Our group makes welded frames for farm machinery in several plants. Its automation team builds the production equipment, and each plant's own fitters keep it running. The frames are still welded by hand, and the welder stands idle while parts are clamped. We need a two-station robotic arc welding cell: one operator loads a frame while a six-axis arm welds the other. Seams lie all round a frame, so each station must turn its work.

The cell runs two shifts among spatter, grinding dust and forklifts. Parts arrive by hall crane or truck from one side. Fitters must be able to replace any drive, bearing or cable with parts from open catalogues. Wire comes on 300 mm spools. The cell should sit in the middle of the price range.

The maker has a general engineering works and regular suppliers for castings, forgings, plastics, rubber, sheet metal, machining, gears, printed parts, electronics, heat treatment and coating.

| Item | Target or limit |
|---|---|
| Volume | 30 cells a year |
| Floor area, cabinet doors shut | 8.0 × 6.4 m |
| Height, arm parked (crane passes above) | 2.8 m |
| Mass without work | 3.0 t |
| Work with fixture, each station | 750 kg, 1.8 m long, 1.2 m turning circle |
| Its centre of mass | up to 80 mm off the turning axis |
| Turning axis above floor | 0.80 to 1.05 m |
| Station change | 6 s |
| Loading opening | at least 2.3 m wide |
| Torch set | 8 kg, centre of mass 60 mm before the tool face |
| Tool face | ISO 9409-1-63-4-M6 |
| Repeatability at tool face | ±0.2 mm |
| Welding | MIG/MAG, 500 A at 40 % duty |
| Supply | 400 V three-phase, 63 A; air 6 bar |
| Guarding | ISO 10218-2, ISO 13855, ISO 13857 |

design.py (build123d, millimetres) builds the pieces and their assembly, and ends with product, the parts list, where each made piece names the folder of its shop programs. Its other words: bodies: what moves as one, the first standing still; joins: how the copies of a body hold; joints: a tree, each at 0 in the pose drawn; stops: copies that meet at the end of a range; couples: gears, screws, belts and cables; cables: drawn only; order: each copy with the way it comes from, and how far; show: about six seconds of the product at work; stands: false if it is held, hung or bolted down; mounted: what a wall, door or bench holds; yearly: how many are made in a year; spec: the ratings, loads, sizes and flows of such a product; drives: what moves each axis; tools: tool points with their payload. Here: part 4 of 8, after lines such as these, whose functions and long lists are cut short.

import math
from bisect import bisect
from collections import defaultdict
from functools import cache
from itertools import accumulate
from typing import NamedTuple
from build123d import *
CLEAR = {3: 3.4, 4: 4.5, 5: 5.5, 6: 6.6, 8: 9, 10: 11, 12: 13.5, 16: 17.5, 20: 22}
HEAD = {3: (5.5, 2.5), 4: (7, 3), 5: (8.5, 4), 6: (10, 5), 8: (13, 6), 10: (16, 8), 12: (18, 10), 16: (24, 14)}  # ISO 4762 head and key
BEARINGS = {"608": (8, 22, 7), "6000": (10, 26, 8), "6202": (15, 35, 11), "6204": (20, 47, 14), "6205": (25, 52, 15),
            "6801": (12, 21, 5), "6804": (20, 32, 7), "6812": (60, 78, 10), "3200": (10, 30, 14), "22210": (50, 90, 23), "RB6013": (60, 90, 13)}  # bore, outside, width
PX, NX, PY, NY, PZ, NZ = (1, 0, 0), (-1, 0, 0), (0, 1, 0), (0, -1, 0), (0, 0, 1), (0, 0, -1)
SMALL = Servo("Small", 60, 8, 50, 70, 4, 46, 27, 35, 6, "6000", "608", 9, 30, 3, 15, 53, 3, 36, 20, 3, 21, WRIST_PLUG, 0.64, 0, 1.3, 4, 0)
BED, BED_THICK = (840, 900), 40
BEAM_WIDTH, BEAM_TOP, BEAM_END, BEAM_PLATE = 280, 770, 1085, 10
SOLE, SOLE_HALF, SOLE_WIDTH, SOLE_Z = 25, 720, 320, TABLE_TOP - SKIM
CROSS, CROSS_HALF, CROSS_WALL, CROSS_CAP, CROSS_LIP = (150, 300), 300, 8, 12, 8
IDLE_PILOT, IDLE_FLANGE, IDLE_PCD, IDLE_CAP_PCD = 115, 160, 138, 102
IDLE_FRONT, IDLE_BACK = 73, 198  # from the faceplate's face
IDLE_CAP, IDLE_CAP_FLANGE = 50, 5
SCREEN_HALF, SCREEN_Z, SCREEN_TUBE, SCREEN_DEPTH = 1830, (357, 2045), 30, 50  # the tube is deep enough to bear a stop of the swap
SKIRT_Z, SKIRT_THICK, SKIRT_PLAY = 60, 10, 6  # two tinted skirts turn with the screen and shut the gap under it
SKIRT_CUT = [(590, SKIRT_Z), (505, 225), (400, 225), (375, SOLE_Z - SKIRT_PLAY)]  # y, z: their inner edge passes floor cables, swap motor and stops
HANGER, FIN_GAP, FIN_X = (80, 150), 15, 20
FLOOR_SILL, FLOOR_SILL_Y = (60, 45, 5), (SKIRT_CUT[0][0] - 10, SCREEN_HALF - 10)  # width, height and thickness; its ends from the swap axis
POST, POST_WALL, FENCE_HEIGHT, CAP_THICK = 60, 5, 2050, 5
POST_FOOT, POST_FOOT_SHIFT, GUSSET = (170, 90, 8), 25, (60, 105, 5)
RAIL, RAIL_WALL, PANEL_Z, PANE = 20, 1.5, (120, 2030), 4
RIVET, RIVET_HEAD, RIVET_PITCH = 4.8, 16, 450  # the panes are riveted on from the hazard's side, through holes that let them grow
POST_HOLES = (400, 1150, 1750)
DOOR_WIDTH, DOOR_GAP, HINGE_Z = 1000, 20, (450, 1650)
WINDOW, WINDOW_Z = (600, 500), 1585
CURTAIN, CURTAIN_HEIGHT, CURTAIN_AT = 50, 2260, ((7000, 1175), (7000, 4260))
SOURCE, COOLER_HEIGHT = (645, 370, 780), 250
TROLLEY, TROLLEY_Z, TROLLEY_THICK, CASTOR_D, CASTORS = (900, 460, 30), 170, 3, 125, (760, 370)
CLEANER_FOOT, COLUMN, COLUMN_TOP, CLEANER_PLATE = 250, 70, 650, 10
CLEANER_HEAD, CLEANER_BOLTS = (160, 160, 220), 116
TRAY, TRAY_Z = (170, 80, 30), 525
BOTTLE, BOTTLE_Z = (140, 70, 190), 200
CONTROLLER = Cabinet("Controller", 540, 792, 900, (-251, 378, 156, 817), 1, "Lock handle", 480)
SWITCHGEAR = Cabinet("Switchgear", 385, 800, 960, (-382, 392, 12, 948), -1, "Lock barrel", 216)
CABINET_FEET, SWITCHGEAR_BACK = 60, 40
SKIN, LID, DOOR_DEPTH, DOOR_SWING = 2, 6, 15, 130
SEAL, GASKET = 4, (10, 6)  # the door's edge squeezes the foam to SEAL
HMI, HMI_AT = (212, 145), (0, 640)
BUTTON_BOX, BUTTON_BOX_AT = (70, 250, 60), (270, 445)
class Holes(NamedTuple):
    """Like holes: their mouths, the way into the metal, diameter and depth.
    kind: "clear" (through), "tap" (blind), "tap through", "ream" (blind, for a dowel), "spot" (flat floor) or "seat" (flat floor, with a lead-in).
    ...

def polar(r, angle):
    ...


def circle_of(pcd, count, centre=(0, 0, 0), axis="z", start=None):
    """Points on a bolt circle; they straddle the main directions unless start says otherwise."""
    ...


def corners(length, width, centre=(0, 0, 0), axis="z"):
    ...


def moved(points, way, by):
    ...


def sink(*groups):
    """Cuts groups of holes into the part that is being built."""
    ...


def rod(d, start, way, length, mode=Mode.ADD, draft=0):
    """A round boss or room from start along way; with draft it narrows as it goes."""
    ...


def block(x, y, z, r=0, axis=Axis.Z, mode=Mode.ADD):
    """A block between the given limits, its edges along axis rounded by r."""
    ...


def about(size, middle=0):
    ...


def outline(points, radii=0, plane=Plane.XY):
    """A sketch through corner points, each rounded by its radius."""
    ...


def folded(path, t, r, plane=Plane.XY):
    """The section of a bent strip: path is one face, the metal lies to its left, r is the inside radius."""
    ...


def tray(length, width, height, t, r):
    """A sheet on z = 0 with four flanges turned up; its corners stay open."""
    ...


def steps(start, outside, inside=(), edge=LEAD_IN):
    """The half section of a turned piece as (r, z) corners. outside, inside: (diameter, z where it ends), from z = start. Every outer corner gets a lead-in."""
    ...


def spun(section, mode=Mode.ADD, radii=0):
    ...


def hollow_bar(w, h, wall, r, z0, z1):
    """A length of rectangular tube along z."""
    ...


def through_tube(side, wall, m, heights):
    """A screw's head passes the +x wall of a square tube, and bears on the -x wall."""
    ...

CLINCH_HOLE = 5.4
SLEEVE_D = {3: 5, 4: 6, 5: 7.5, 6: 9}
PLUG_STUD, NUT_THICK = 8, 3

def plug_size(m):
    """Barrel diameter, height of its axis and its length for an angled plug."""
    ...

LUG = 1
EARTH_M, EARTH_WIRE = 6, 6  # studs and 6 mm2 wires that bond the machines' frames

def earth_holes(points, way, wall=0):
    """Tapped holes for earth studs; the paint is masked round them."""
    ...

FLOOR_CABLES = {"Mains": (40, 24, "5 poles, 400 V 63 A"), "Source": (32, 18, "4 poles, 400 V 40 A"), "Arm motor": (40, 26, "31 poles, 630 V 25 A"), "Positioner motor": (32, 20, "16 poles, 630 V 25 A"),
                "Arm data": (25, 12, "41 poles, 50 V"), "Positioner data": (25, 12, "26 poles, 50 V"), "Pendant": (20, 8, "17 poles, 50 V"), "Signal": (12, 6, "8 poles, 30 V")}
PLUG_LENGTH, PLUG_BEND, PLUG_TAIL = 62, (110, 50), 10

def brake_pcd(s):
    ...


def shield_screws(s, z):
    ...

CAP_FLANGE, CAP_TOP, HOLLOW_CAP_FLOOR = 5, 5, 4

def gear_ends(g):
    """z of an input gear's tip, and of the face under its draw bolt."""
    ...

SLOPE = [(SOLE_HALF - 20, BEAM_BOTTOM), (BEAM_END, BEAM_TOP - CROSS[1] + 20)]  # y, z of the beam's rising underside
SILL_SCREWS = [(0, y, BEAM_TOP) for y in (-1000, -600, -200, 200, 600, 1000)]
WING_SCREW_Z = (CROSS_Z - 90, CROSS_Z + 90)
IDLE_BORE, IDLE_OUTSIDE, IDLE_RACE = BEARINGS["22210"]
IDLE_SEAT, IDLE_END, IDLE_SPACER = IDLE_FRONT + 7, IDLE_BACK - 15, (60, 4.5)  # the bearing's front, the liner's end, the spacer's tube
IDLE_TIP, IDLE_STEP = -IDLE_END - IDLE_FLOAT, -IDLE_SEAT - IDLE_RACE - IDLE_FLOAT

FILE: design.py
@cache
def make_idle_spacer():
    d, wall = IDLE_SPACER
    with BuildPart() as spacer:
        rod(d, (0, 0, IDLE_TIP), PZ, -IDLE_SEAT - IDLE_RACE - IDLE_TIP)
        rod(d - 2 * wall, (0, 0, IDLE_TIP), PZ, -IDLE_TIP, Mode.SUBTRACT)
    return spacer.part


EARTH_Z = -IDLE_BACK - 26  # where the weld return leaves, toward -y


@cache
def make_earth_pin():
    """The turning half of the weld return's coupling."""
    with BuildPart() as pin:
        spun(steps(EARTH_Z - 12, [(25, IDLE_TIP - 10), (IDLE_BORE + 20, IDLE_TIP), (16, IDLE_TIP + 22)]))
    return pin.part


@cache
def make_earth_brush():
    with BuildPart() as brush:
        spun(steps(3 - IDLE_BACK - IDLE_CAP, [(56, IDLE_TIP - 10.2)]))
        rod(25.1, (0, 0, EARTH_Z - 12.5), PZ, 60, Mode.SUBTRACT)
        rod(22, (0, -20, EARTH_Z), NY, 20)
    return brush.part


@cache
def make_idle_cap():
    top, r = -IDLE_BACK, (IDLE_CAP_PCD - 12) / 2
    with BuildPart() as cap:
        spun([(r - 3, top), (IDLE_PILOT / 2, top), (IDLE_PILOT / 2, top - IDLE_CAP_FLANGE), (r, top - IDLE_CAP_FLANGE), (r, top - IDLE_CAP), (0, top - IDLE_CAP), (0, top - IDLE_CAP + 3), (r - 3, top - IDLE_CAP + 3)],
             radii=[0, 0, 0, 0, 10, 0, 0, 7])
        rod(36, (0, 6 - r, EARTH_Z), NY, 28)  # nozzle for the conduit
        rod(2 * r - 6, (0, 0, top), NZ, IDLE_CAP - 10, Mode.SUBTRACT)
        for side in (-1, 1):  # a fork that keeps the earth brush from turning
            block((side * 11.2, side * 15), (3.5 - r, -30), (top - IDLE_CAP + 2, EARTH_Z + 6))
        sink(Holes(circle_of(IDLE_CAP_PCD, 4, (0, 0, top)), NZ, SLEEVE_D[5], IDLE_CAP_FLANGE), Holes([(0, 0, EARTH_Z)], NY, 26, r + 30))
    return cap.part


# ================================================================ arc screen. Its tubes lie along z, and their screws along x
WING_Y = BEAM_END + CROSS[0]
SCREEN_BARS = {  # length, holes
    "Screen top rail": (2 * SCREEN_HALF, []),
    "Screen side rail": (SCREEN_Z[1] - SCREEN_Z[0] - SCREEN_TUBE, []),
    "Screen bottom rail": (SCREEN_HALF - WING_Y - 2 * SCREEN_TUBE, []),
    "Screen jamb": (BEAM_TOP + SCREEN_TUBE - SCREEN_Z[0], [z - SCREEN_Z[0] for z in WING_SCREW_Z]),
    "Screen sill": (2 * WING_Y, [y + WING_Y for _, y, _ in SILL_SCREWS])}
SCREEN_WALL = 4


def rivet_row(start, end):
    count = math.ceil((end - start) / RIVET_PITCH)
    return [start + (end - start) * k / count for k in range(count + 1)]


def fixed_points(spots):
    """The two rivets nearest a pane's middle fill their holes; round the others it is free to grow."""
    middle = sum(map(Vector, spots), Vector()) / len(spots)
    return sorted(spots, key=lambda p: round((Vector(p) - middle).length))[:2]


def rivet_cuts(spots, wide, thick=PANE):
    return Holes(fixed := fixed_points(spots), PZ, RIVET + 0.1, thick), Holes([p for p in spots if p not in fixed], PZ, wide, thick)


def rivet_holes(spots, wide):
    sink(*rivet_cuts(spots, wide))


def screen_rivets(name):
    """Along a bar; the sill's stand between its screws."""
    return [WING_Y + y for y in range(-1200, 1201, 400)] if name == "Screen sill" else rivet_row(60, SCREEN_BARS[name][0] - 60)


def screen_holes(name):
    """Rivet holes go through both narrow walls, so that a bar fits either side; sill and top rail have them in one wall only."""
    rivets = [Holes([(0, side * SCREEN_DEPTH / 2, z) for z in screen_rivets(name)], (0, -side, 0), RIVET + 0.1, SCREEN_WALL) for side in ((-1,) if name in ("Screen sill", "Screen top rail") else (-1, 1))]
    return rivets + (through_tube(SCREEN_TUBE, SCREEN_WALL, 8, SCREEN_BARS[name][1]) if SCREEN_BARS[name][1] else [])


@cache
def make_screen_bar(name):
    with BuildPart() as bar:
        hollow_bar(SCREEN_TUBE, SCREEN_DEPTH, SCREEN_WALL, 2 * SCREEN_WALL, 0, SCREEN_BARS[name][0])
        sink(*screen_holes(name))
    return bar.part


def screen_pane_rivets():
    """x runs along the screen, y up."""
    h, (low, high) = SCREEN_TUBE / 2, SCREEN_Z
    wing = [(y, low + z) for name, y in (("Screen jamb", WING_Y + h), ("Screen side rail", SCREEN_HALF - h)) for z in screen_rivets(name)]
    wing += [(WING_Y + 2 * h + y, low + h) for y in screen_rivets("Screen bottom rail")]
    across = [(y - WING_Y, BEAM_TOP + h) for y in screen_rivets("Screen sill")] + [(y - SCREEN_HALF, high - h) for y in screen_rivets("Screen top rail")]
    return [(y, z, 0) for y, z in wing + [(-y, z) for y, z in wing] + across]


@cache
def make_screen_pane():
    edge = 2
    half = [(WING_Y + edge, BEAM_TOP + edge), (WING_Y + edge, SCREEN_Z[0] + edge), (SCREEN_HALF - edge, SCREEN_Z[0] + edge), (SCREEN_HALF - edge, SCREEN_Z[1] - edge)]
    with BuildPart() as pane:
        extrude(outline(half + [(-y, z) for y, z in half[::-1]], 4), amount=PANE)
        rivet_holes(screen_pane_rivets(), 9.5)
    return pane.part


HANGERS = [("Beam hanger", SOLE_HALF - 70, SOLE_Z), ("Beam hanger", BEAM_END + CROSS[0] / 2, BEAM_TOP - CROSS[1]), ("Screen hanger", SCREEN_HALF - 130, SCREEN_Z[0])]  # y, z of the top edge
HANGER_CUTS = Holes(corners(HANGER[0] - 30, HANGER[1] - 50, (0, -HANGER[1] / 2, 0)), PZ, RIVET + 0.1, BEAM_PLATE)
SKIRT_RIVETS = [(y + u, z + v, 0) for _, y, z in HANGERS for u, v, _ in HANGER_CUTS.at]
SKIRT_HOLES = rivet_cuts(SKIRT_RIVETS, 9.5, SKIRT_THICK)


@cache
def make_hanger():
    """Carries a skirt."""
    with BuildPart() as hanger:
        block(about(HANGER[0]), (-HANGER[1], 0), (0, BEAM_PLATE), 3)
        sink(HANGER_CUTS)
    return hanger.part


@cache
def make_screen_skirt():
    """x runs outward from the swap axis, y up. Its top edge follows sole, slope, crosshead and wing.."""
    sole, cross, wing = (z - SKIRT_PLAY for _, _, z in HANGERS)
    (y0, z0), (y1, z1) = SLOPE
    rise, toe, jamb = (z1 - z0) / (y1 - y0), SOLE_HALF + SKIRT_PLAY, WING_Y - SKIRT_PLAY
    top = [(toe, sole), (toe, z0 + rise * (toe - y0) - SKIRT_PLAY), (y0 + (cross + SKIRT_PLAY - z0) / rise, cross), (jamb, cross), (jamb, wing), (SCREEN_HALF, wing)]
    with BuildPart() as skirt:
        extrude(outline([*SKIRT_CUT, *top, (SCREEN_HALF, SKIRT_Z)], 7), amount=SKIRT_THICK)
        sink(*SKIRT_HOLES)
    return skirt.part


@cache
def make_bed_fin():
    """Welded to the bed's edge, it fills the room that a skirt leaves for the swap motor. x runs outward from the swap axis, y up.."""
    (toe, low), (tip, high) = SKIRT_CUT[:2]
    side = [(BED[1] / 2, 5), (toe - FIN_GAP, 5), (toe - FIN_GAP, low - FIN_GAP), (tip - FIN_GAP, high - FIN_GAP), (BED[1] / 2, high - FIN_GAP)]
    with BuildPart() as fin:
        extrude(outline(side, [0, 10, 10, 10, 10]), amount=BEAM_PLATE)
    return fin.part


@cache
def make_floor_sill():
    """Bent from plate and shimmed level, it narrows the slot under a skirt. y runs outward from the swap axis."""
    (width, high, thick), (start, end) = FLOOR_SILL, FLOOR_SILL_Y
    with BuildPart() as sill:
        extrude(folded([(-width, 0), (0, 0), (0, high)], thick, thick, Plane.XZ.offset(-start)), amount=end - start, dir=PY)
        sink(Holes([(-width / 2 - 5, y, thick) for y in (start + 80, (start + end) / 2, end - 80)], NZ, CLEAR[10], thick))  # floor anchors
    return sill.part


@cache
def make_rivet(grip):
    """A large-flange blind rivet as set, with its mandrel."""
    r = RIVET / 2 + 0.05
    with BuildPart() as rivet:
        spun([(0, -grip - 3), (r, -grip - 3), (3.5, -grip - 1.5), (3.5, -grip), (r, -grip), (r, 0), (RIVET_HEAD / 2, 0), (RIVET_HEAD / 2, 0.7), (r, 2), (0, 2)])
    return rivet.part


# ================================================================ fence
POST_CUTS = [Holes([(-way[0] * POST / 2, -way[1] * POST / 2, z) for z in POST_HOLES], way, 5, POST_WALL, "tap through") for way in (PX, NX, PY, NY)]
UPRIGHT_RIVETS = rivet_row(PANEL_Z[0] + 55, PANEL_Z[1] - 55)
UPRIGHT_CUTS = [*through_tube(RAIL, RAIL_WALL, 5, POST_HOLES[::2]), Holes([(0, RAIL / 2, z) for z in UPRIGHT_RIVETS], NY, RIVET + 0.1, RAIL_WALL)]
WINDOW_RIVETS = [(x * (WINDOW[0] / 2 - 18), y * (WINDOW[1] / 2 - 18), 0) for x in (-1, 0, 1) for y in (-1, 1)]
RAIL_Z = (PANEL_Z[0] + RAIL / 2, sum(PANEL_Z) / 2, PANEL_Z[1] - RAIL / 2)


@cache
def make_post():
    with BuildPart() as post:
        hollow_bar(POST, POST, POST_WALL, 2 * POST_WALL, POST_FOOT[2], FENCE_HEIGHT - CAP_THICK)
        sink(*POST_CUTS)
    return post.part


@cache
def make_post_foot():
    length, width, thick = POST_FOOT
    with BuildPart() as foot:
        block(about(length, POST_FOOT_SHIFT), about(width), (0, thick), 6)
        sink(Holes([(-POST / 2 - 15, 0, 0), (length / 2, width / 4 + 2, 0), (length / 2, -width / 4 - 2, 0)], PZ, CLEAR[10], thick))  # floor anchors
    return foot.part


@cache
def make_post_gusset():
    length, height, thick = GUSSET
    with BuildPart() as gusset:
        extrude(outline([(0, 0), (length, 0), (length, 8), (8, height), (0, height)]), amount=thick / 2, both=True)
    return gusset.part


@cache
def make_post_cap():
    """Its gripping ribs are drawn as a plain skirt."""
    with BuildPart() as cap:
        block(about(POST), about(POST), (0, CAP_THICK), 2 * POST_WALL)
        block(about(POST - 2 * POST_WALL), about(POST - 2 * POST_WALL), (-16, 0), POST_WALL)
        block(about(POST - 16), about(POST - 16), (-16, 0), mode=Mode.SUBTRACT)
    return cap.part


@cache
def make_panel_upright():
    with BuildPart() as upright:
        hollow_bar(RAIL, RAIL, RAIL_WALL, 2 * RAIL_WALL, *PANEL_Z)
        sink(*UPRIGHT_CUTS)
    return upright.part


def rail_cuts(width):
    return Holes([(RAIL / 2, 0, x) for x in rivet_row(0, width)[1:-1] or [width / 2]], NX, RIVET + 0.1, RAIL_WALL)


def pane_rivets(width):
    return [(x, z, 0) for x in (RAIL / 2, width - RAIL / 2) for z in UPRIGHT_RIVETS] + [(x, z, 0) for _, _, x in rail_cuts(width).at for z in RAIL_Z]


@cache
def make_panel_rail(width):
    with BuildPart() as rail:
        hollow_bar(RAIL, RAIL, RAIL_WALL, 2 * RAIL_WALL, RAIL, width - RAIL)
        sink(rail_cuts(width))
    return rail.part


@cache
def make_pane(width, window=False, low=PANEL_Z[0]):
    """x runs along the panel, y up."""
    with BuildPart() as pane:
        block((1, width - 1), (low, PANEL_Z[1]), (0, PANE), 4)
        rivet_holes(pane_rivets(width), 7)
        if window:
            block(about(WINDOW[0] - 60, width / 2), about(WINDOW[1] - 60, WINDOW_Z), (0, PANE), 15, mode=Mode.SUBTRACT)
            sink(Holes([(x + width / 2, y + WINDOW_Z, 0) for x, y, _ in WINDOW_RIVETS], PZ, RIVET + 0.4, PANE))
    return pane.part


@cache
def make_window():
    with BuildPart() as window:
        block(about(WINDOW[0]), about(WINDOW[1]), (0, PANE), 30)
        rivet_holes(WINDOW_RIVETS, 5.5)
    return window.part


@cache
def make_hinge_half(d, reach, upper):
    """A weld-on hinge about z. The lower half has the pin and is welded at -x; the upper half is welded at +x."""
    length = 2.5 * d
    with BuildPart() as half:
        rod(d, (0, 0, 0), PZ if upper else NZ, length)
        block((0, reach if upper else -reach), about(0.6 * d), (0, length if upper else -length))
        rod(d / 2 + 0.1 * upper, (0, 0, 0), PZ, 0.6 * length + upper, Mode.SUBTRACT if upper else Mode.ADD)
    return half.part


DOOR_SWITCH_Z = (POST_HOLES[1] - 60, POST_HOLES[2] + 60)
POST_CLIP_Z = (950, 160)  # of its lead
DOOR_SWITCH_SCREWS = [(0, 5, z) for z in POST_HOLES[1:]]


@cache
def make_door_switch():
    """Coded safety switch and stop strip for the service door; the middle of the post's face is the origin."""
    with BuildPart() as switch:
        block((-62, 12), (0, DOOR_GAP / 2), DOOR_SWITCH_Z)
        block((-62, -RAIL / 2 - PANE), (0, DOOR_GAP + 8), DOOR_SWITCH_Z, 2)
        block((-RAIL / 2 - PANE - 3, 0), (DOOR_GAP, DOOR_GAP + 8), about(54, UPRIGHT_RIVETS[-2] + 14), mode=Mode.SUBTRACT)  # clears a rivet as the door is hung
        sink(Holes(DOOR_SWITCH_SCREWS, NY, CLEAR[5], 5), Holes(DOOR_SWITCH_SCREWS, PY, HEAD[5][0] + 1, DOOR_GAP))
    return switch.part


ACTUATOR_THREAD = Holes([(0, 0, 0)], PZ, 5, 7, "tap through")


@cache
def make_door_actuator():
    """On the door's edge, 3 mm from the switch."""
    with BuildPart() as actuator:
        spun(steps(0, [(18, ACTUATOR_THREAD.depth)]))
        sink(ACTUATOR_THREAD)
    return actuator.part


@cache
def make_curtain_column():
    with BuildPart() as column:
        block(about(CURTAIN), about(CURTAIN), (10, CURTAIN_HEIGHT - 20), 8)
        block(about(22), (CURTAIN / 2 - 3, CURTAIN), (200, CURTAIN_HEIGHT - 60), mode=Mode.SUBTRACT)  # optics
    return column.part


@cache
def make_bay_scanner():
    """On its floor stand; its window lies 200 above the floor."""
    with BuildPart() as scanner:
        block(about(130), about(130), (0, 10), 12)
        spun(steps(5, [(60, 90), (105, 185), (85, 215), (105, 250)], edge=1))
        sink(Holes(corners(100, 100), PZ, CLEAR[8], 10))  # floor anchors
    return scanner.part


@cache
def make_curtain_foot():
    with BuildPart() as foot:
        block(about(110), about(110), (0, 10), 12)
        sink(Holes(corners(84, 84), PZ, CLEAR[8], 10))
    return foot.part


@cache
def make_curtain_cap():
    with BuildPart() as cap:
        block(about(CURTAIN), about(CURTAIN), (CURTAIN_HEIGHT - 20, CURTAIN_HEIGHT), 8)
    return cap.part


# ================================================================ power source on its trolley. The source stands on z = 0
SOURCE_THREADS = Holes(corners(SOURCE[0] - 120, SOURCE[1] - 90), PZ, 8, 16, "tap")
SOURCE_SOCKETS = [(-SOURCE[0] / 2 - 14, y, COOLER_HEIGHT + 80) for y in (-60, 10, 80, 140)]  # weld return, hose pack, control, mains
SIDE_INSET = 14
CASTOR_THREAD = Holes([(0, 0, 0)], NZ, 12, 20, "tap")


@cache
def make_source_case():
    length, width, height = SOURCE
    with BuildPart() as case:
        block(about(length), about(width), (0, height), 10)
        for side in (-1, 1):
            block(about(length - 2 * SIDE_INSET), (side * (width / 2 - 3), side * width), (SIDE_INSET, height - SIDE_INSET), mode=Mode.SUBTRACT)
        block((length / 2 - 4, length), about(width - 110), (height - 205, height - 35), mode=Mode.SUBTRACT)  # seat of the control panel
        for z in range(COOLER_HEIGHT + 40, height - 230, 36):
            block((length / 2 - 14, length), about(width - 130, -15), (z, z + 18), mode=Mode.SUBTRACT)  # louvres
        block((length / 2 - 8, length), about(width), about(8, COOLER_HEIGHT), mode=Mode.SUBTRACT)
        block((length / 2 - 20, length), about(width - 70), (30, COOLER_HEIGHT - 30), 14, Axis.X, Mode.SUBTRACT)  # the cooler's front
        for y in (80, 125):  # the cooler's hose couplings
            rod(26, (length / 2 - 20, y, COOLER_HEIGHT - 60), PX, 26)
            rod(18, (length / 2 - 20, y, COOLER_HEIGHT - 60), PX, 50)
        for z in (COOLER_HEIGHT + 70, COOLER_HEIGHT + 150):
            rod(36, (length / 2, width / 2 - 42, z), PX, 14)  # weld current sockets
        for p in SOURCE_SOCKETS:
            rod(36, p, PX, 14)
        block((-length / 2 - 45, -length / 2 + 12), (-width / 2 + 10, -width / 2 + 70), (70, 230), 10, Axis.Y)  # strain relief
        for x, y, z in corners(length - 44, width - 44, (0, 0, height)):
            add(Solid.make_torus(12, 4.5, Plane((x, y, z + 13), z_dir=PY)))  # lifting eyes
        sink(SOURCE_THREADS)
    return case.part


@cache
def make_source_side():
    """x runs along the source, y up."""
    length, _, height = SOURCE
    with BuildPart() as side:
        block(about(length - 2 * SIDE_INSET), (SIDE_INSET, height - SIDE_INSET), (0, 3))
        block(about(length), about(5, COOLER_HEIGHT), (1, 3), mode=Mode.SUBTRACT)
        for z in (75, 105, 135):
            block((-225, 20), (z, z + 14), (0, 3), 5, mode=Mode.SUBTRACT)  # air slots
    return side.part


@cache
def make_source_latch():
    with BuildPart() as latch:
        extrude(outline([(-18, -32), (18, -32), (10, 32), (-10, 32)], 6), amount=8)
    return latch.part


@cache
def make_source_panel():
    length, width, height = SOURCE
    with BuildPart() as panel:
        block((length / 2 - 4, length / 2), about(width - 110), (height - 205, height - 35))
        block((length / 2 - 1, length / 2), (-105, 15), (height - 130, height - 60), mode=Mode.SUBTRACT)  # display
        for z in (75, 120, 165):
            rod(28, (length / 2, 60, height - z), PX, 16)
    return panel.part


@cache
def make_source_filler():
    with BuildPart() as filler:
        rod(125, (SOURCE[0] / 2 - 20, -65, COOLER_HEIGHT / 2), PX, 34)
        fillet(filler.edges().sort_by(Axis.X)[-1], 14)
    return filler.part


@cache
def make_trolley_deck():
    """Upside down: its top is z = 0."""
    with BuildPart() as deck:
        tray(*TROLLEY, TROLLEY_THICK, TROLLEY_THICK)
        sink(Holes(corners(*CASTORS), PZ, CLEAR[12], TROLLEY_THICK), Holes(SOURCE_THREADS.at, PZ, CLEAR[8], TROLLEY_THICK))
    return deck.part


CASTOR_AXLE = (-24, 0, CASTOR_D / 2 - TROLLEY_Z + TROLLEY_THICK)


@cache
def make_castor_fork():
    x, _, z = CASTOR_AXLE
    with BuildPart() as fork:
        rod(66, (0, 0, 0), NZ, 30)
        extrude(outline([(-32, -30), (32, -30), (x + 14, z - 12), (x - 14, z - 12)], [0, 0, 9, 9], Plane.XZ), amount=23, both=True)
        block((-80, 80), about(40), (-200, -34), mode=Mode.SUBTRACT)
        rod(12, (x, -26, z), PY, 52)
        sink(CASTOR_THREAD)
    return fork.part


@cache
def make_castor_wheel():
    with BuildPart() as wheel:
        spun([(6, -19), (14, -19), (14, -8), (44, -8), (46, -17), (CASTOR_D / 2, -17), (CASTOR_D / 2, 17), (46, 17), (44, 8), (14, 8), (14, 19), (6, 19)], radii=[0, 0, 0, 0, 0, 8, 8, 0, 0, 0, 0, 0])
    return wheel.part


# ================================================================ torch cleaner, from the floor under its column. It looks to +y
CLEANER_TOP = COLUMN_TOP + CLEANER_PLATE
CLEANER_THREADS = Holes(corners(CLEANER_BOLTS, CLEANER_BOLTS, (0, 0, CLEANER_TOP)), PZ, 8, 16, "tap")
CLAMP_THREADS = Holes([(x, CLEANER_HEAD[1] / 2, CLEANER_TOP + 125) for x in (-30, 48)], NY, 6, 14, "tap")
VALVE_AT = (-COLUMN / 2, 0, 470)
COLUMN_CUTS = Holes([(VALVE_AT[0], 0, VALVE_AT[2] + z) for z in (-55, 55)], PX, 5, POST_WALL, "tap through")
COLUMN_CLIPS = [(VALVE_AT[0], 0, z) for z in (320, 130)]  # of the valve's lead
BOTTLE_AT = (-15, -COLUMN / 2 - 5 - BOTTLE[1] / 2, BOTTLE_Z)
BOTTLE_THREADS = Holes([(BOTTLE_AT[0] + x, BOTTLE_AT[1], BOTTLE_Z) for x in (-45, 45)], PZ, 6, 12, "tap")


@cache
def make_cleaner_foot():
    with BuildPart() as foot:
        block(about(CLEANER_FOOT), about(CLEANER_FOOT), (0, CLEANER_PLATE), 5)
        sink(Holes(corners(CLEANER_FOOT - 44, CLEANER_FOOT - 44), PZ, CLEAR[12], CLEANER_PLATE))  # floor anchors
    return foot.part


@cache
def make_cleaner_column():
    with BuildPart() as column:
        hollow_bar(COLUMN, COLUMN, POST_WALL, 2 * POST_WALL, CLEANER_PLATE, COLUMN_TOP)
        sink(COLUMN_CUTS)
    return column.part


@cache
def make_cleaner_plate():
    with BuildPart() as plate:
        block(about(CLEANER_HEAD[0]), about(CLEANER_HEAD[1]), (0, CLEANER_PLATE), 5)
        Hole(15)
        sink(Holes(corners(CLEANER_BOLTS, CLEANER_BOLTS), PZ, CLEAR[8], CLEANER_PLATE))
    return plate.part


@cache
def make_cleaner_tray():
    with BuildPart() as pan:
        tray(*TRAY, SKIN, SKIN)
    return pan.part


@cache
def make_bottle_shelf():
    with BuildPart() as shelf:
        path = [(-COLUMN / 2 - BOTTLE[1] - 12, BOTTLE_Z + 30), (-COLUMN / 2 - BOTTLE[1] - 12, BOTTLE_Z - SKIN), (-COLUMN / 2, BOTTLE_Z - SKIN), (-COLUMN / 2, BOTTLE_Z + 40)]
        extrude(folded(path, SKIN, SKIN, Plane.YZ.offset(BOTTLE_AT[0])), amount=BOTTLE[0] / 2 + 5, both=True)
        sink(Holes(BOTTLE_THREADS.at, NZ, CLEAR[6], SKIN))
    return shelf.part


@cache
def make_bottle():
    x, y, z = BOTTLE_AT
    with BuildPart() as bottle:
        block(about(BOTTLE[0], x), about(BOTTLE[1], y), (z, z + BOTTLE[2] - 25), 14)
        rod(38, (x + 30, y, z + BOTTLE[2] - 25), PZ, 25)
        sink(BOTTLE_THREADS)
    return bottle.part


@cache
def make_cleaner_head():
    length, width, height = CLEANER_HEAD
    with BuildPart() as head:
        block(about(length), about(width), (CLEANER_TOP, CLEANER_TOP + height), 4)
        block((-50, 45), (-width, 12 - width / 2), (CLEANER_TOP, CLEANER_TOP + 80), mode=Mode.SUBTRACT)
        block(about(length - 16), about(width - 16), (CLEANER_TOP + height - 8, CLEANER_TOP + height), 4, mode=Mode.SUBTRACT)  # its lid lies in a rim
        sink(CLEANER_THREADS, CLAMP_THREADS)
    return head.part


@cache
def make_cleaner_tools():
    """Reamer with its air motor, clamp, check pin and wire cutter."""
    front = CLEANER_HEAD[1] / 2
    with BuildPart() as tools:
        block((-45, 60), (front, front + 44), (CLEANER_TOP + 110, CLEANER_TOP + 170), 4)  # V-block and clamp cylinder
        rod(42, (15, front + 22, CLEANER_TOP + 110), NZ, 190)  # air motor
        rod(14, (15, front + 22, CLEANER_TOP + 170), PZ, 60)  # reamer
        rod(9, (-25, front + 22, CLEANER_TOP + 170), PZ, 160)  # check pin
        block((60, 125), (front + 6, front + 30), (CLEANER_TOP + 110, CLEANER_TOP + 128))
        block((105, 150), (front - 8, front + 44), (CLEANER_TOP + 100, CLEANER_TOP + 215), 8)  # wire cutter
        block((118, 137), (front + 4, front + 32), (CLEANER_TOP + 215, CLEANER_TOP + 250), 4)
        sink(Holes(CLAMP_THREADS.at, PY, CLEAR[6], 44))
    return tools.part


@cache
def make_air_valve():
    x, _, z = VALVE_AT
    with BuildPart() as valve:
        block((x - 5, x), about(40), about(136, z))
        block((x - 50, x - 5), (-85, 25), about(48, z), 5)
        rod(34, (x - 28, -60, z - 24), NZ, 70)  # filter bowl
        rod(28, (x - 28, -60, z + 24), PZ, 45)  # regulator
        rod(40, (x - 50, -60, z), NX, 22)  # gauge
        sink(Holes(COLUMN_CUTS.at, NX, CLEAR[5], 5))
    return valve.part


# ================================================================ cabinets
MOUNTING_RISE, MOUNTING_THICK = 24, 4
STACK_SCREWS = corners(SWITCHGEAR.depth - 90, SWITCHGEAR.width - 120, (-SWITCHGEAR.depth / 2, 0, 0))
RISER, RISER_D = (-170, 250), 80  # cable way from the controller to the switchgear, in the switchgear's coordinates
UNITS = {  # width, height, depth
    "Drive supply": (110, 360, 260), "Servo amplifier": (110, 360, 260), "Positioner amplifier": (110, 360, 260), "Control computer": (330, 180, 280), "Drive contactor": (55, 110, 120),
    "Main breaker": (110, 160, 100), "Control breaker": (54, 90, 70), "Power supply": (130, 125, 125), "Logic controller": (240, 125, 110), "Safety relay": (45, 115, 120),
    "Motion monitor": (45, 115, 120), "Weld contactor": (55, 110, 120)}
PANEL_LAYOUT = {  # unit, y, z
    CONTROLLER: [("Drive supply", -160, 590), ("Servo amplifier", -30, 590), ("Servo amplifier", 100, 590), ("Positioner amplifier", 230, 590),
                 ("Control computer", 140, 286), ("Drive contactor", -190, 286), ("Drive contactor", -120, 286), ("Motion monitor", -58, 296)],
    SWITCHGEAR: [("Main breaker", -250, 740), ("Control breaker", -160, 740), ("Power supply", -60, 740), ("Logic controller", 190, 740), ("Safety relay", -60, 400), ("Safety relay", 20, 400),
                 ("Main breaker", -250, 400), ("Weld contactor", 120, 400), ("Weld contactor", 200, 400)]}
UNIT_TAB = 12
EARTH_STUD = (-60, 190)  # y, z on the mounting plate
EARTHED_SOCKETS = {name: EARTH_STUD[0] - 35 * k for k, name in enumerate(("positioner", "arm", "source"), 1)}  # y of their studs beside it
# The sockets stand on a panel behind the controller's lower cover, and their cables come up through a slot in its floor
SOCKET_X, SOCKET_Z, SOCKET_PANEL, ENTRY = -130, 135, (-240, 285), ((-125, -78), (-220, 268))
CABINET_SOCKETS = {"mains": ("Mains", -200), "source": ("Source", -145), "arm": ("Arm motor", -88), "positioner": ("Positioner motor", -33), "arm data": ("Arm data", 15), "positioner data": ("Positioner data", 58),
                   "pendant": ("Pendant", 98), **{name: ("Signal", 135 + 30 * k) for k, name in enumerate(("weld control", "valve", "door", "receiver", "sender"))}}
PENDANT, PENDANT_AT = (240, 290, 50), (-220, 200)  # x and z of its holder on the switchgear's far wall
FILTER, FILTER_CUTOUT, FILTER_HOLES = 204, 177, 190
FILTERS = {"Filter fan": (-130, 170, 90), "Outlet filter": (-330, 750, 20)}  # x and z in the controller's far wall, depth
MAIN_SWITCH_AT, MAIN_SWITCH = (-322, 735), 72
HMI_SCREWS = corners(HMI[0] - 14, HMI[1] - 14, (0, *HMI_AT), "x")
BUTTON_BOX_SCREWS = [(0, BUTTON_BOX_AT[0], BUTTON_BOX_AT[1] + s * (BUTTON_BOX[1] / 2 + 8)) for s in (-1, 1)]
DOOR_FACE = SEAL + DOOR_DEPTH


def unit_screws(c):
    return [(SKIN + MOUNTING_RISE - c.depth, y, z + s * (UNITS[name][1] / 2 + UNIT_TAB / 2 + 1)) for name, y, z in PANEL_LAYOUT[c] for s in (-1, 1)]


def filter_screws(z=0):
    return corners(FILTER_HOLES, FILTER_HOLES, (0, 0, z))


def filter_plane(name):
    x, z, _ = FILTERS[name]
    return Plane((x, CONTROLLER.width / 2, z), x_dir=NX, z_dir=PY)


def clinched(points, way):
    """Holes for clinch nuts, from the sheet's outer face."""
    return Holes(points, way, CLINCH_HOLE, SKIN)


FILTER_NUTS = clinched([tuple(filter_plane(name).from_local_coords(p)) for name in FILTERS for p in filter_screws()], NY)


PENDANT_PLANE = Plane((PENDANT_AT[0], SWITCHGEAR.width / 2, PENDANT_AT[1]), x_dir=NX, z_dir=PY)
PENDANT_SCREWS = [(x, -14, 0) for x in (-90, 90)]
PENDANT_NUTS = clinched([tuple(PENDANT_PLANE.from_local_coords(p)) for p in PENDANT_SCREWS], NY)


@cache
def make_pendant_holder():
    """A pocket on the wall, which is z = 0; y is up."""
    width, _, thick = PENDANT
    with BuildPart() as holder:
        block(about(width + 8), (-26, 110), (0, 3))
        block(about(width + 8), (-3, 110), (0, thick + 7))
        block(about(width + 1), (0, 110), (3, thick + 4), mode=Mode.SUBTRACT)
        block(about(30), (-3, 110), (12, thick + 7), mode=Mode.SUBTRACT)  # way of the cable
        sink(Holes(PENDANT_SCREWS, PZ, CLEAR[4], 3))
    return holder.part


@cache
def make_pendant():
    width, height, thick = PENDANT
    with BuildPart() as pendant:
        block(about(width), (0, height), (3.5, thick + 3.5), 25)
        block(about(width - 80), (40, height - 70), (thick + 1.5, thick + 3.5), 5, mode=Mode.SUBTRACT)  # display
        block((width / 2 - 4, width / 2 + 5), (140, 220), (12, 36), 3)  # enabling switch
    return pendant.part


def socket_spots():
    """Thread, cable and y of each of the controller's sockets."""
    return [(*FLOOR_CABLES[kind][:2], y) for kind, y in CABINET_SOCKETS.values()]


@cache
def make_socket_panel():
    with BuildPart() as panel:
        block((SOCKET_X - MOUNTING_THICK, SOCKET_X), SOCKET_PANEL, (LID, SOCKET_Z + 38))
        sink(*(Holes([(SOCKET_X, y, SOCKET_Z)], NX, m + 0.4, MOUNTING_THICK) for m, _, y in socket_spots()))
    return panel.part

@cache
def make_cable_entry():
    """Foam jaws that close round the cables; they are drawn as one."""
    (x0, x1), (y0, y1) = ENTRY
    with BuildPart() as entry:
        block((x0 - 4, x1 + 8), (y0 - 8, y1 + 8), (LID, LID + 15))
        sink(*(Holes([(SOCKET_X + plug_size(m)[1], y, LID)], PZ, d, 15) for m, d, y in socket_spots()))
    return entry.part


@cache
def make_cabinet_wrap(c):
    with BuildPart() as wrap:
        path = [(-SKIN, c.width / 2), (-c.depth, c.width / 2), (-c.depth, -c.width / 2), (-SKIN, -c.width / 2)]
        extrude(folded(path, SKIN, SKIN, Plane.XY.offset(LID)), amount=c.height - 2 * LID, dir=PZ)
        if c is CONTROLLER:
            with BuildSketch(*map(filter_plane, FILTERS)):
                RectangleRounded(FILTER_CUTOUT, FILTER_CUTOUT, 3)
            extrude(amount=-SKIN, mode=Mode.SUBTRACT)
        sink(FILTER_NUTS if c is CONTROLLER else PENDANT_NUTS)
    return wrap.part


def lid_cuts(c, roof):
    """Tapped holes of a cabinet's roof or floor."""
    if c is CONTROLLER and roof:
        return [Holes(moved(moved(STACK_SCREWS, NX, SWITCHGEAR_BACK), PZ, LID), NZ, 6, LID, "tap through")]
    if c is CONTROLLER:
        return [Holes(corners(c.depth - 60, c.width - 100, (-c.depth / 2, 0, 0)), PZ, 10, LID, "tap through")]
    return []


@cache
def make_cabinet_lid(c, roof):
    with BuildPart() as lid:
        extrude(outline([(0, -c.width / 2), (0, c.width / 2), (-c.depth, c.width / 2), (-c.depth, -c.width / 2)], [0, 0, 2 * SKIN, 2 * SKIN]), amount=LID)
        sink(*lid_cuts(c, roof))
        if roof == (c is CONTROLLER):
            sink(Holes([(RISER[0] - SWITCHGEAR_BACK * roof, RISER[1], 0)], PZ, RISER_D, LID))
        if c is CONTROLLER and not roof:
            block(*ENTRY, (0, LID), 8, mode=Mode.SUBTRACT)
        if c is SWITCHGEAR and not roof:
            sink(Holes(STACK_SCREWS, PZ, CLEAR[6], LID))
    return lid.part


MAIN_SWITCH_CUTS = clinched([(0, MAIN_SWITCH_AT[0] + s * 27, MAIN_SWITCH_AT[1] + s * 27) for s in (-1, 1)], NX)
PLINTH = (CONTROLLER.door[:2], (LID + 8, CONTROLLER.door[2] - 4))  # y and z of the cover under the door
PLINTH_NUTS = clinched(corners(PLINTH[0][1] - PLINTH[0][0] - 24, 80, (0, sum(PLINTH[0]) / 2, sum(PLINTH[1]) / 2), "x"), NX)


@cache
def make_cabinet_front(c):
    y0, y1, z0, z1 = c.door
    with BuildPart() as front:
        block((-SKIN, 0), about(c.width), (LID, c.height - LID))
        block((-SKIN, 0), (y0 + 20, y1 - 20), (z0 + 20, z1 - 20), 10, Axis.X, Mode.SUBTRACT)
        if c is CONTROLLER:
            block((-SKIN, 0), (y0 + 24, y1 - 24), (PLINTH[1][0] + 12, PLINTH[1][1] - 12), 10, Axis.X, Mode.SUBTRACT)
            sink(MAIN_SWITCH_CUTS, PLINTH_NUTS, Holes([(0, *MAIN_SWITCH_AT)], NX, 46, SKIN))
    return front.part


@cache
def make_socket_cover():
    """Under the controller's door; the floor cables are plugged in behind it."""
    with BuildPart() as cover:
        block((0, SKIN), *PLINTH, 4, Axis.X)
        sink(Holes(PLINTH_NUTS.at, PX, CLEAR[4], SKIN))
    return cover.part


def mounting_cuts(c):
    return Holes(unit_screws(c), NX, 4, MOUNTING_THICK, "tap through")


def earth_cuts(c):
    """The stud of the mains and the door, and in the controller one for each socket that sends out 400 V."""
    x = SKIN + MOUNTING_RISE - c.depth
    return [Holes([(x, *EARTH_STUD)], NX, 4, MOUNTING_THICK, "tap through"), *[earth_holes([(x, y, EARTH_STUD[1]) for y in EARTHED_SOCKETS.values()], NX, MOUNTING_THICK)] * (c is CONTROLLER)]


@cache
def make_mounting_plate(c):
    back, half = SKIN - c.depth, c.width / 2 - 50
    with BuildPart() as plate:
        extrude(folded([(back, -half), (back + MOUNTING_RISE, -half), (back + MOUNTING_RISE, half), (back, half)], MOUNTING_THICK, MOUNTING_THICK, Plane.XY.offset(60)), amount=c.height - 110, dir=PZ)
        sink(mounting_cuts(c), *earth_cuts(c))
    return plate.part


DOOR_CUTS = clinched(moved(HMI_SCREWS + BUTTON_BOX_SCREWS, PX, DOOR_FACE), NX)


def door_stud(c):
    """For the door's earth strap."""
    return DOOR_FACE, c.door[c.hinged > 0] - 70 * c.hinged, c.door[2] + 160


@cache
def make_gasket(c):
    y0, y1, z0, z1 = c.door
    width, thick = GASKET
    with BuildPart() as gasket:
        block((0, thick), (y0 - 1.5, y1 + 1.5), (z0 - 1.5, z1 + 1.5))
        block((0, thick), (y0 - 1.5 + width, y1 + 1.5 - width), (z0 - 1.5 + width, z1 + 1.5 - width), mode=Mode.SUBTRACT)
    return gasket.part


@cache
def make_filter(name):
    """The wall's outer face is z = 0. Mat and impeller are left out."""
    depth = FILTERS[name][2]
    with BuildPart() as housing:
        block(about(FILTER), about(FILTER), (0, 5), 6)
        block(about(FILTER_CUTOUT - 1), about(FILTER_CUTOUT - 1), (-depth, 0), 3)
        for y in range(-72, 73, 18):
            block(about(156), about(10, y), (-depth, 5), mode=Mode.SUBTRACT)  # louvres
        sink(Holes(filter_screws(), PZ, CLEAR[4], 5))
    return housing.part


CLIP_AXIS, CLIP_Z = 7, (620, 400)  # of the leads to the touch panel and the button box


@cache
def make_cable_clip():
    """The cable runs along x."""
    with BuildPart() as clip:
        block(about(20), about(20), (0, 2), 2)
        block(about(10), about(10), (0, CLIP_AXIS + 5), 1.5, Axis.X)
        rod(6, (-5, 0, CLIP_AXIS), PX, 10, Mode.SUBTRACT)
    return clip.part


@cache
def make_riser_grommet():
    """Lines the cable way through both cabinets' lids.."""
    with BuildPart() as grommet:
        spun(steps(-2 * LID - 2, [(RISER_D + 1.5, -2 * LID), (RISER_D, 0), (RISER_D + 8, 3)], [(RISER_D - 6, 3)]))
    return grommet.part


@cache
def make_cabinet_door(c):
    """Its corners are welded shut after bending; they are drawn open."""
    y0, y1, z0, z1 = c.door
    with BuildPart() as pan:
        tray(y1 - y0, z1 - z0, DOOR_DEPTH, SKIN, SKIN)
    with BuildPart() as door:
        add(Plane((DOOR_FACE, (y0 + y1) / 2, (z0 + z1) / 2), x_dir=PY, z_dir=NX) * pan.part)
        sink(Holes([(DOOR_FACE, *c.lock_at)], NX, 22.5, SKIN), Holes([door_stud(c)], NX, 4, SKIN))
        if c is SWITCHGEAR:
            block((0, DOOR_FACE), about(HMI[0] - 28, HMI_AT[0]), about(HMI[1] - 28, HMI_AT[1]), 3, Axis.X, Mode.SUBTRACT)
            sink(DOOR_CUTS, Holes([(DOOR_FACE, *BUTTON_BOX_AT)], NX, 20, SKIN))
    return door.part


LOCK_NECK = SKIN + 0.2
LOCK_THREAD = Holes([(0, 0, -LOCK_NECK)], NZ, 22, DOOR_FACE + 4, "tap through", 1.5)


@cache
def make_lock(handle):
    """The door's face is z = 0; the handle stands along y."""
    with BuildPart() as lock:
        if handle:
            block(about(30), about(130, -20), (0, 12), 10)
        else:
            spun(steps(0, [(28, 6)], edge=1))
            block(about(8), about(8), (2, 6), mode=Mode.SUBTRACT)  # socket for the square key
        rod(LOCK_THREAD.d, (0, 0, 0), NZ, LOCK_NECK + LOCK_THREAD.depth)
    return lock.part


@cache
def make_lock_tongue():
    back = -DOOR_FACE - SKIN
    with BuildPart() as tongue:
        rod(30, (0, 0, -LOCK_NECK), NZ, LOCK_THREAD.depth)
        extrude(outline([(-10, back - 4), (10, back - 4), (10, back - 3), (3, back), (-3, back), (-10, back - 3)], 0, Plane.YZ), amount=42, dir=NX)  # its ramps draw the door onto the gasket
        sink(LOCK_THREAD)
    return tongue.part


@cache
def make_cabinet_foot():
    with BuildPart() as foot:
        spun(steps(0, [(60, 22), (24, CABINET_FEET), (10, CABINET_FEET + 20)], edge=1))
    return foot.part


@cache
def make_unit(name):
    """A unit on the mounting plate: its back is z = 0, and y is up."""
    width, height, depth = UNITS[name]
    with BuildPart() as unit:
        block(about(width), about(height), (0, depth))
        block(about(min(width, 40)), about(height + 2 * UNIT_TAB + 2), (0, 3))
        block(about(width - 10), (-height / 2, -height / 2 + 22), (depth - 18, depth), mode=Mode.SUBTRACT)  # terminals
        for k in range(int(height // 40) - 1):
            block(about(width - 24), about(8, height / 2 - 20 - 22 * k), (depth - 2, depth), mode=Mode.SUBTRACT)  # vents
        sink(Holes([(0, s * (height / 2 + UNIT_TAB / 2 + 1), 0) for s in (-1, 1)], PZ, CLEAR[4], 3))
    return unit.part


@cache
def make_touch_panel():
    with BuildPart() as panel:
        block(about(HMI[0]), about(HMI[1]), (0, 5), 5)
        block(about(HMI[0] - 30), about(HMI[1] - 30), (-40, 0), 3)
        sink(Holes(corners(HMI[0] - 14, HMI[1] - 14), PZ, CLEAR[4], 5))
    return panel.part


@cache
def make_button_box():
    width, height, depth = BUTTON_BOX
    with BuildPart() as box:
        block(about(width), about(height), (0, depth), 6)
        block(about(30), about(height + 30), (0, 3), 4)
        sink(Holes([(0, s * (height / 2 + 8), 0) for s in (-1, 1)], PZ, CLEAR[4], 3))
    return box.part


@cache
def make_stop_button():
    with BuildPart() as button:
        spun([(0, 0), (14, 0), (14, 18), (20, 20), (20, 34), (0, 34)], radii=[0, 0, 0, 0, 8, 0])
    return button.part


@cache
def make_push_button():
    with BuildPart() as button:
        spun(steps(0, [(29, 9), (23, 13)], edge=1))
    return button.part


@cache
def make_main_switch():
    with BuildPart() as switch:
        block(about(MAIN_SWITCH), about(MAIN_SWITCH), (0, 5), 6)
        rod(52, (0, 0, 5), PZ, 14)
        block(about(14), about(50), (19, 36), 5)
        rod(44, (0, 0, 0), NZ, 70)
        sink(Holes([(s * 27, s * 27, 0) for s in (-1, 1)], PZ, CLEAR[4], 5))
    return switch.part


# ================================================================ where every copy stands, what holds it, and when it goes in
PLACES, BODIES, JOINS = defaultdict(list), defaultdict(list, floor=[]), []
JOINTS, COUPLES, DRIVES, STOPS, CABLES, MOUNTED = [], [], [], [], [], []
SCREW_SIZES, SLEEVE_SIZES = set(), set()
EARTH, HOSE = "green-yellow plastic", "#d8d8d8 plastic"


def frame(origin=(0, 0, 0), z=PZ, x=None):
    return Location(Plane(origin, z_dir=z, x_dir=x))


def point(at, p=(0, 0, 0)):
    return [round(v, 3) for v in (at * Pos(*p)).position]


def heading(at, way):
    return [round(v, 5) for v in ((at * Pos(*way)).position - at.position).normalized()]


def place(piece, at, body="floor"):
    PLACES[piece].append(at)
    BODIES[body].append(f"{piece}-{len(PLACES[piece])}")
    return BODIES[body][-1]


def join(kind, first, *others):
    JOINS.extend([first, other, kind] for other in others)


class Bench:
    """A list of assembly steps; what is built on it goes to the next bench as one."""

    def __init__(self, name):
        self.name, self.steps = name, []

    def put(self, copies, at=Location(), way=None, travel=0, **words):
        """way: where it comes from, in the frame at."""
        if isinstance(copies, Bench):
            self.steps.append({"group": copies.name, "steps": copies.steps})
        names = ["@" + copies.name] if isinstance(copies, Bench) else [copies] if isinstance(copies, str) else copies
        self.steps.append({"put": names, **({"from": heading(at, way), "travel": travel} if way else {}), **words})
        return copies

    def fit(self, piece, at, body="floor", way=None, travel=0):
        return self.put(place(piece, at, body), at, way, travel)

    def steer(self, copies, at, *moves):
        """moves: straight, from the place outward, in the frame at."""
        return self.put(copies, path=[[round(v * Vector(move).length, 2) for v in heading(at, move)] for move in moves])

    def screw(self, m, length, at, heads, way, body="floor", travel=0, aside=None):
        """Socket cap screws; heads: where they bear, way: where they point; aside: a move that brings them to their holes."""
        SCREW_SIZES.add((m, length))
        back, travel = tuple(-v for v in way), travel or length + 2
        copies = [place(f"Screw M{m}x{length}", at * frame(p, back), body) for p in heads]
        return self.steer(copies, at, tuple(Vector(back) * travel), aside) if aside else self.put(copies, at, back, travel)


def hinge(name, on, at, way=PZ, limits=None, **words):
    JOINTS.append({"name": name, "type": "hinge", "on": on, "moves": words.pop("moves", name), "at": point(at), "axis": heading(at, way), **({"range": list(limits)} if limits else {}), **words})


def cable(d, finish, *route):
    """route: (body, point) or (body, point, direction), in the cell's frame."""
    spots = [Vector(p[1]) for p in route]
    ways = [Vector(p[2]) if len(p) > 2 else (spots[min(k + 1, len(spots) - 1)] - spots[k]).normalized() + (spots[k] - spots[max(k - 1, 0)]).normalized()
            if 0 < k < len(spots) - 1 else spots[min(k + 1, len(spots) - 1)] - spots[max(k - 1, 0)] for k, p in enumerate(route)]
    CABLES.append({"d": d, "finish": finish, "through": [[p[0], [round(v, 2) for v in s], [round(v, 3) for v in w.normalized()]] for p, s, w in zip(route, spots, ways)]})


def via(body, at, *points):
    """Points of a route in the frame at; each is (x, y, z) or ((x, y, z), direction)."""
    return [(body, point(at, p[0]), heading(at, p[1])) if len(p) == 2 else (body, point(at, p)) for p in points]


def beside(route, u, v):
    """The route shifted sideways, as one cable of a bundle; u and v are along x and y where it starts upward."""
    spots, out, side = [Vector(p[1]) for p in route], [], Vector(PX)
    for k, p in enumerate(route):
        way = (Vector(p[2]) if len(p) > 2 else spots[min(k + 1, len(spots) - 1)] - spots[max(k - 1, 0)]).normalized()
        side = (side - way * side.dot(way)).normalized()
        out.append((p[0], tuple(spots[k] + side * u + way.cross(side) * v), tuple(way)))
    return out


def away(end):
    """A cable's last point as its first."""
    return [(body, p, [-v for v in way]) for body, p, way in end]


def plug_end(body, at, m):
    """The last point of a cable that goes into an angled plug."""
    _, high, long = plug_size(m)
    return via(body, at, ((long, 0, high), NX))


def supply_plug(bench, piece, at):
    x, z = polar(*PLUG_BEND)
    bench.fit(piece, at, "floor", PZ, 15)
    return via("floor", at, ((0, 0, -PLUG_TAIL), PZ)), via("floor", at, ((PLUG_BEND[0] - x, 0, PLUG_LENGTH + z), (-z, 0, -x)))


def line_plug(bench, piece, m, at):
    bench.fit(piece, at, "floor", PZ, 15)
    return via("floor", at, ((0, 0, -PLUG_TAIL), PZ)), via("floor", at, ((0, 0, 3 * m), NZ))


def bearing(bench, size, at, still, turning, way, travel):
    rings = [place(f"Bearing {size} outer ring", at, still), place(f"Bearing {size} inner ring", at, turning)]
    return bench.put(rings, at, way, travel)


def sleeved(cover, at, body, m, length, mouths, way):
    """A plastic cover with its sleeves, on a bench of its own. They go in at mouths, along way."""
    bench = Bench(f"{cover.lower()} {len(PLACES[cover]) + 1}")
    SLEEVE_SIZES.add((m, length))
    join("press", bench.fit(cover, at, body), *bench.put([place(f"Sleeve M{m}x{length}", at * frame(p, way), body) for p in mouths], at, tuple(-v for v in way), length + 2))
    return bench


def with_plug(bench, m, plug_at, wall, body, turn=0):
    bench.fit(f"Motor plug M{m}", plug_at, body, PZ, 12)
    bench.fit(f"Plug nut M{m}", plug_at * Pos(0, 0, -wall - NUT_THICK) * Rot(0, 0, turn), body, NZ, 150)
    return bench


def earth_lug(bench, m, at, body, travel):
    """Gives the last point of the earth wire."""
    bench.fit(f"Earth lug M{m}", at, body, PZ, travel)
    return via(body, at, ((0, 1.5 * m, 8), NZ))


def earth_stud(bench, m, at, body, travel):
    end = earth_lug(bench, m, at, body, travel)
    bench.screw(m, 10 if m == EARTH_M else m + 2, at, [(0, 0, LUG)], NZ, body, travel)
    return end


def earth_studs(bench, at, holes, barrel, body="floor", travel=15):
    """A lug and its screw at each hole; barrel: the side on which the wire stands. Gives the wires' last points."""
    out = -Vector(holes.way)
    return [earth_stud(bench, holes.d, at * frame(p, out, Vector(barrel).cross(out)), body, travel) for p in holes.at]


def clamp_hub(bench, shaft, hub, c, at, body):
    bench.screw(c.m, math.floor(3.5 * c.m), at, [c.head], NY, body, c.outside + 12)
    join("clamp", hub, shaft)


def servo(axis, s, at, body, tapped=False):
    """Builds a servo on its own bench. Gives the bench, its shaft, its stator and rotor, and its plug's cable end."""
    bench, spindle, spin = Bench(f"{axis} servo"), Bench(f"{axis} rotor shaft"), f"{axis} rotor"
    n, far = f"{s.name} servo", s.top + s.nose_length + 10
    housing = bench.fit(f"{axis} servo housing" if tapped else f"{n} housing", at, body)
    front = bearing(bench, s.front, at * Pos(0, 0, s.wall - BEARINGS[s.front][2]), body, spin, PZ, far)
    stator, _ = bench.put([place(f"{n} stator", at, body), place(f"{n} windings", at, body)], at, PZ, far)
    shaft = spindle.fit(f"{n} shaft", at, spin)
    rotor = spindle.fit(f"{n} rotor", at, spin, PZ, far)
    bench.put(spindle, at, PZ, far)  # a tube through the empty seal seat backs the front bearing's inner ring
    seal = bench.fit(f"{n} seal", at, body, NZ, s.nose_length + 10)  # on a fitting sleeve, over the empty keyway
    key = bench.fit(f"{n} key", at, spin, PX, 100)
    rear = bearing(bench, s.rear, at * Pos(0, 0, s.rear_z), body, spin, PZ, 100)
    bench.fit(f"{n} preload spring", at * Pos(0, 0, s.rear_z + BEARINGS[s.rear][2]), body, PZ, 100)
    bench.fit(f"{n} end shield", at, body, PZ, 100)
    bench.screw(s.cap_m, min(size for size in (16, 25) if size >= s.brake_z - s.length + 2 * s.cap_m), at, shield_screws(s, s.brake_z), NZ, body)  # so the brake holds with the cap off
    _, disc = bench.put([place(f"{n} brake", at, body), place(f"{n} brake disc", at, spin)], at, PZ, 70)
    _, sensor = bench.put([place(f"{n} resolver", at, body), place(f"{n} resolver rotor", at, spin)], at, PZ, 30)
    bench.screw(s.brake_m, 5 * round((s.brake_length + 3 + 2.5 * s.brake_m) / 5), at, circle_of(brake_pcd(s), 3, (0, 0, s.resolver_z + 3)), NZ, body)
    stud = earth_stud(bench, 3, at * Pos(*s.earth_at), body, 60)
    screws = circle_of(s.cap_pcd, 4, (0, 0, s.brake_z), start=22.5)
    plug_at = at * Pos(0, 0, s.top) * Rot(0, 0, -22.5 * (s is SMALL))  # on the small cap it looks between two screws
    bench.put(with_plug(sleeved(f"{n} cap", at, body, s.cap_m, CAP_FLANGE, screws, PZ), s.plug_m, plug_at, CAP_TOP, body), at, PZ, 70)
    bench.screw(s.cap_m, 5 * math.ceil((CAP_FLANGE + s.brake_z - s.length + 2 * s.cap_m) / 5), at, moved(screws, PZ, CAP_FLANGE), NZ, body)
    join("press", housing, front[0], seal)
    join("press", shaft, front[1], rear[1], key)
    join("glue", housing, stator)
    join("glue", shaft, rotor, disc, sensor)  # retaining compound
    hinge(spin, body, at)
    r, inside = brake_pcd(s) / 2, s.top - PLUG_STUD
    for u, v, _ in circle_of(1.16 * s.lead, 3, start=90):  # the three phases
        y = s.phases_y + v
        cable(s.lead, "black rubber", *via(body, at, ((u, v - 3, inside), (0, -2, -1)), ((u, y / 2 - 2, inside - 3 - v / 2), NY), ((u, y, s.resolver_z + 4), NZ), ((u, y, s.stack_z + s.stack + s.winding), NZ)))
    cable(s.lead_way - 0.2, "white rubber", *via(body, at, *(((0, s.phases_y, z), NZ) for z in (s.resolver_z + 4, s.stack_z + s.stack + s.winding))))  # their glass-silk sleeve
    for v, colour in ((-0.7, "red rubber"), (0.7, "blue rubber")):  # the brake's plus and minus
        cable(1.3, colour, *via(body, at, ((2, v, inside), (1, 0, -1)), ((r / 2 + 2, v, inside - 4), PX), ((r, v, s.resolver_z + 6), NZ), ((r, v, s.resolver_z - 4), NZ)))
    for y in (-1.6, 0):  # the resolver's excitation and signal pairs
        cable(1.5, "grey rubber", *via(body, at, ((-2, y, inside), NZ), ((-0.42 * s.resolver, y, s.resolver_z + 12), NZ)))
    cable(max(s.lead, 1.5), EARTH, *via(body, at, ((-2, 2, inside), (-2, 0, -1)), ((s.earth_at[0] / 2, 4, inside - 4), NX), ((s.earth_at[0], 4.5, s.resolver_z + 6), NZ)), *stud)
    return bench, shaft, [stator, rotor], plug_end(body, plug_at, s.plug_m)


def mount_servo(bench, axis, s, at, body, length, gear=None, head=0):
    """gear: the reducer's input, which goes onto the motor's nose first; head: z where its draw bolt bears."""
    motor, shaft, by, lead = servo(axis, s, at, body)
    if gear:
        motor.put(gear, at, NZ, s.nose_length + 5)
        motor.screw(s.draw_m, 10 * math.floor((2.8 * s.draw_m - head - s.nose_length) / 10), at, [(0, 0, head)], PZ, f"{axis} rotor")
    bench.put(motor, at, PZ, s.top + 60)
    bench.screw(s.mount_m, length, at, circle_of(s.mount_pcd, 4, (0, 0, s.flange)), NZ, body, travel=s.top + 40)
    return shaft, by, lead


def drive(axis, by, rated, peak, speed, past=None):
    DRIVES.append({"joint": axis, "by": by, "rated": rated, "peak": peak, "speed": speed, "brake": True, **({"with": past} if past else {})})


def geared(follower, axis, ratio, between):
    COUPLES.append({"follows": follower, "drive": axis, "ratio": ratio, "between": between, "unit": True})


def cycloid(bench, axis, kind, g, at, motor_at, case_body, carrier_body, ratio):
    """Sets a reducer on the link that carries its motor, and gives its input gear, which goes in with the motor, and the seat of that gear's draw bolt."""
    parts = [place(f"{kind} reducer case", at, case_body), place(f"{kind} reducer carrier", at, carrier_body), place(f"{kind} reducer input gear", motor_at, f"{axis} rotor")]
    bench.put(parts[:2], at, PZ, 120)
    geared(f"{axis} rotor", axis, ratio, [parts[2], parts[1]])
    return parts[2], gear_ends(g)[1]


def grease_plugs(bench, at, ports, body):
    out = tuple(-v for v in ports.way)
    bench.put([place("Grease plug", at * frame(p, out), body) for p in ports.at], at, out, 12)


def clock_pin(bench, link, at, hole, body):
    """Presses a diamond pin into a link, before the link meets its carrier."""
    join("press", link, bench.fit("Diamond pin", at * frame(hole.at[0], -Vector(hole.way), PX), body, PZ, 20))
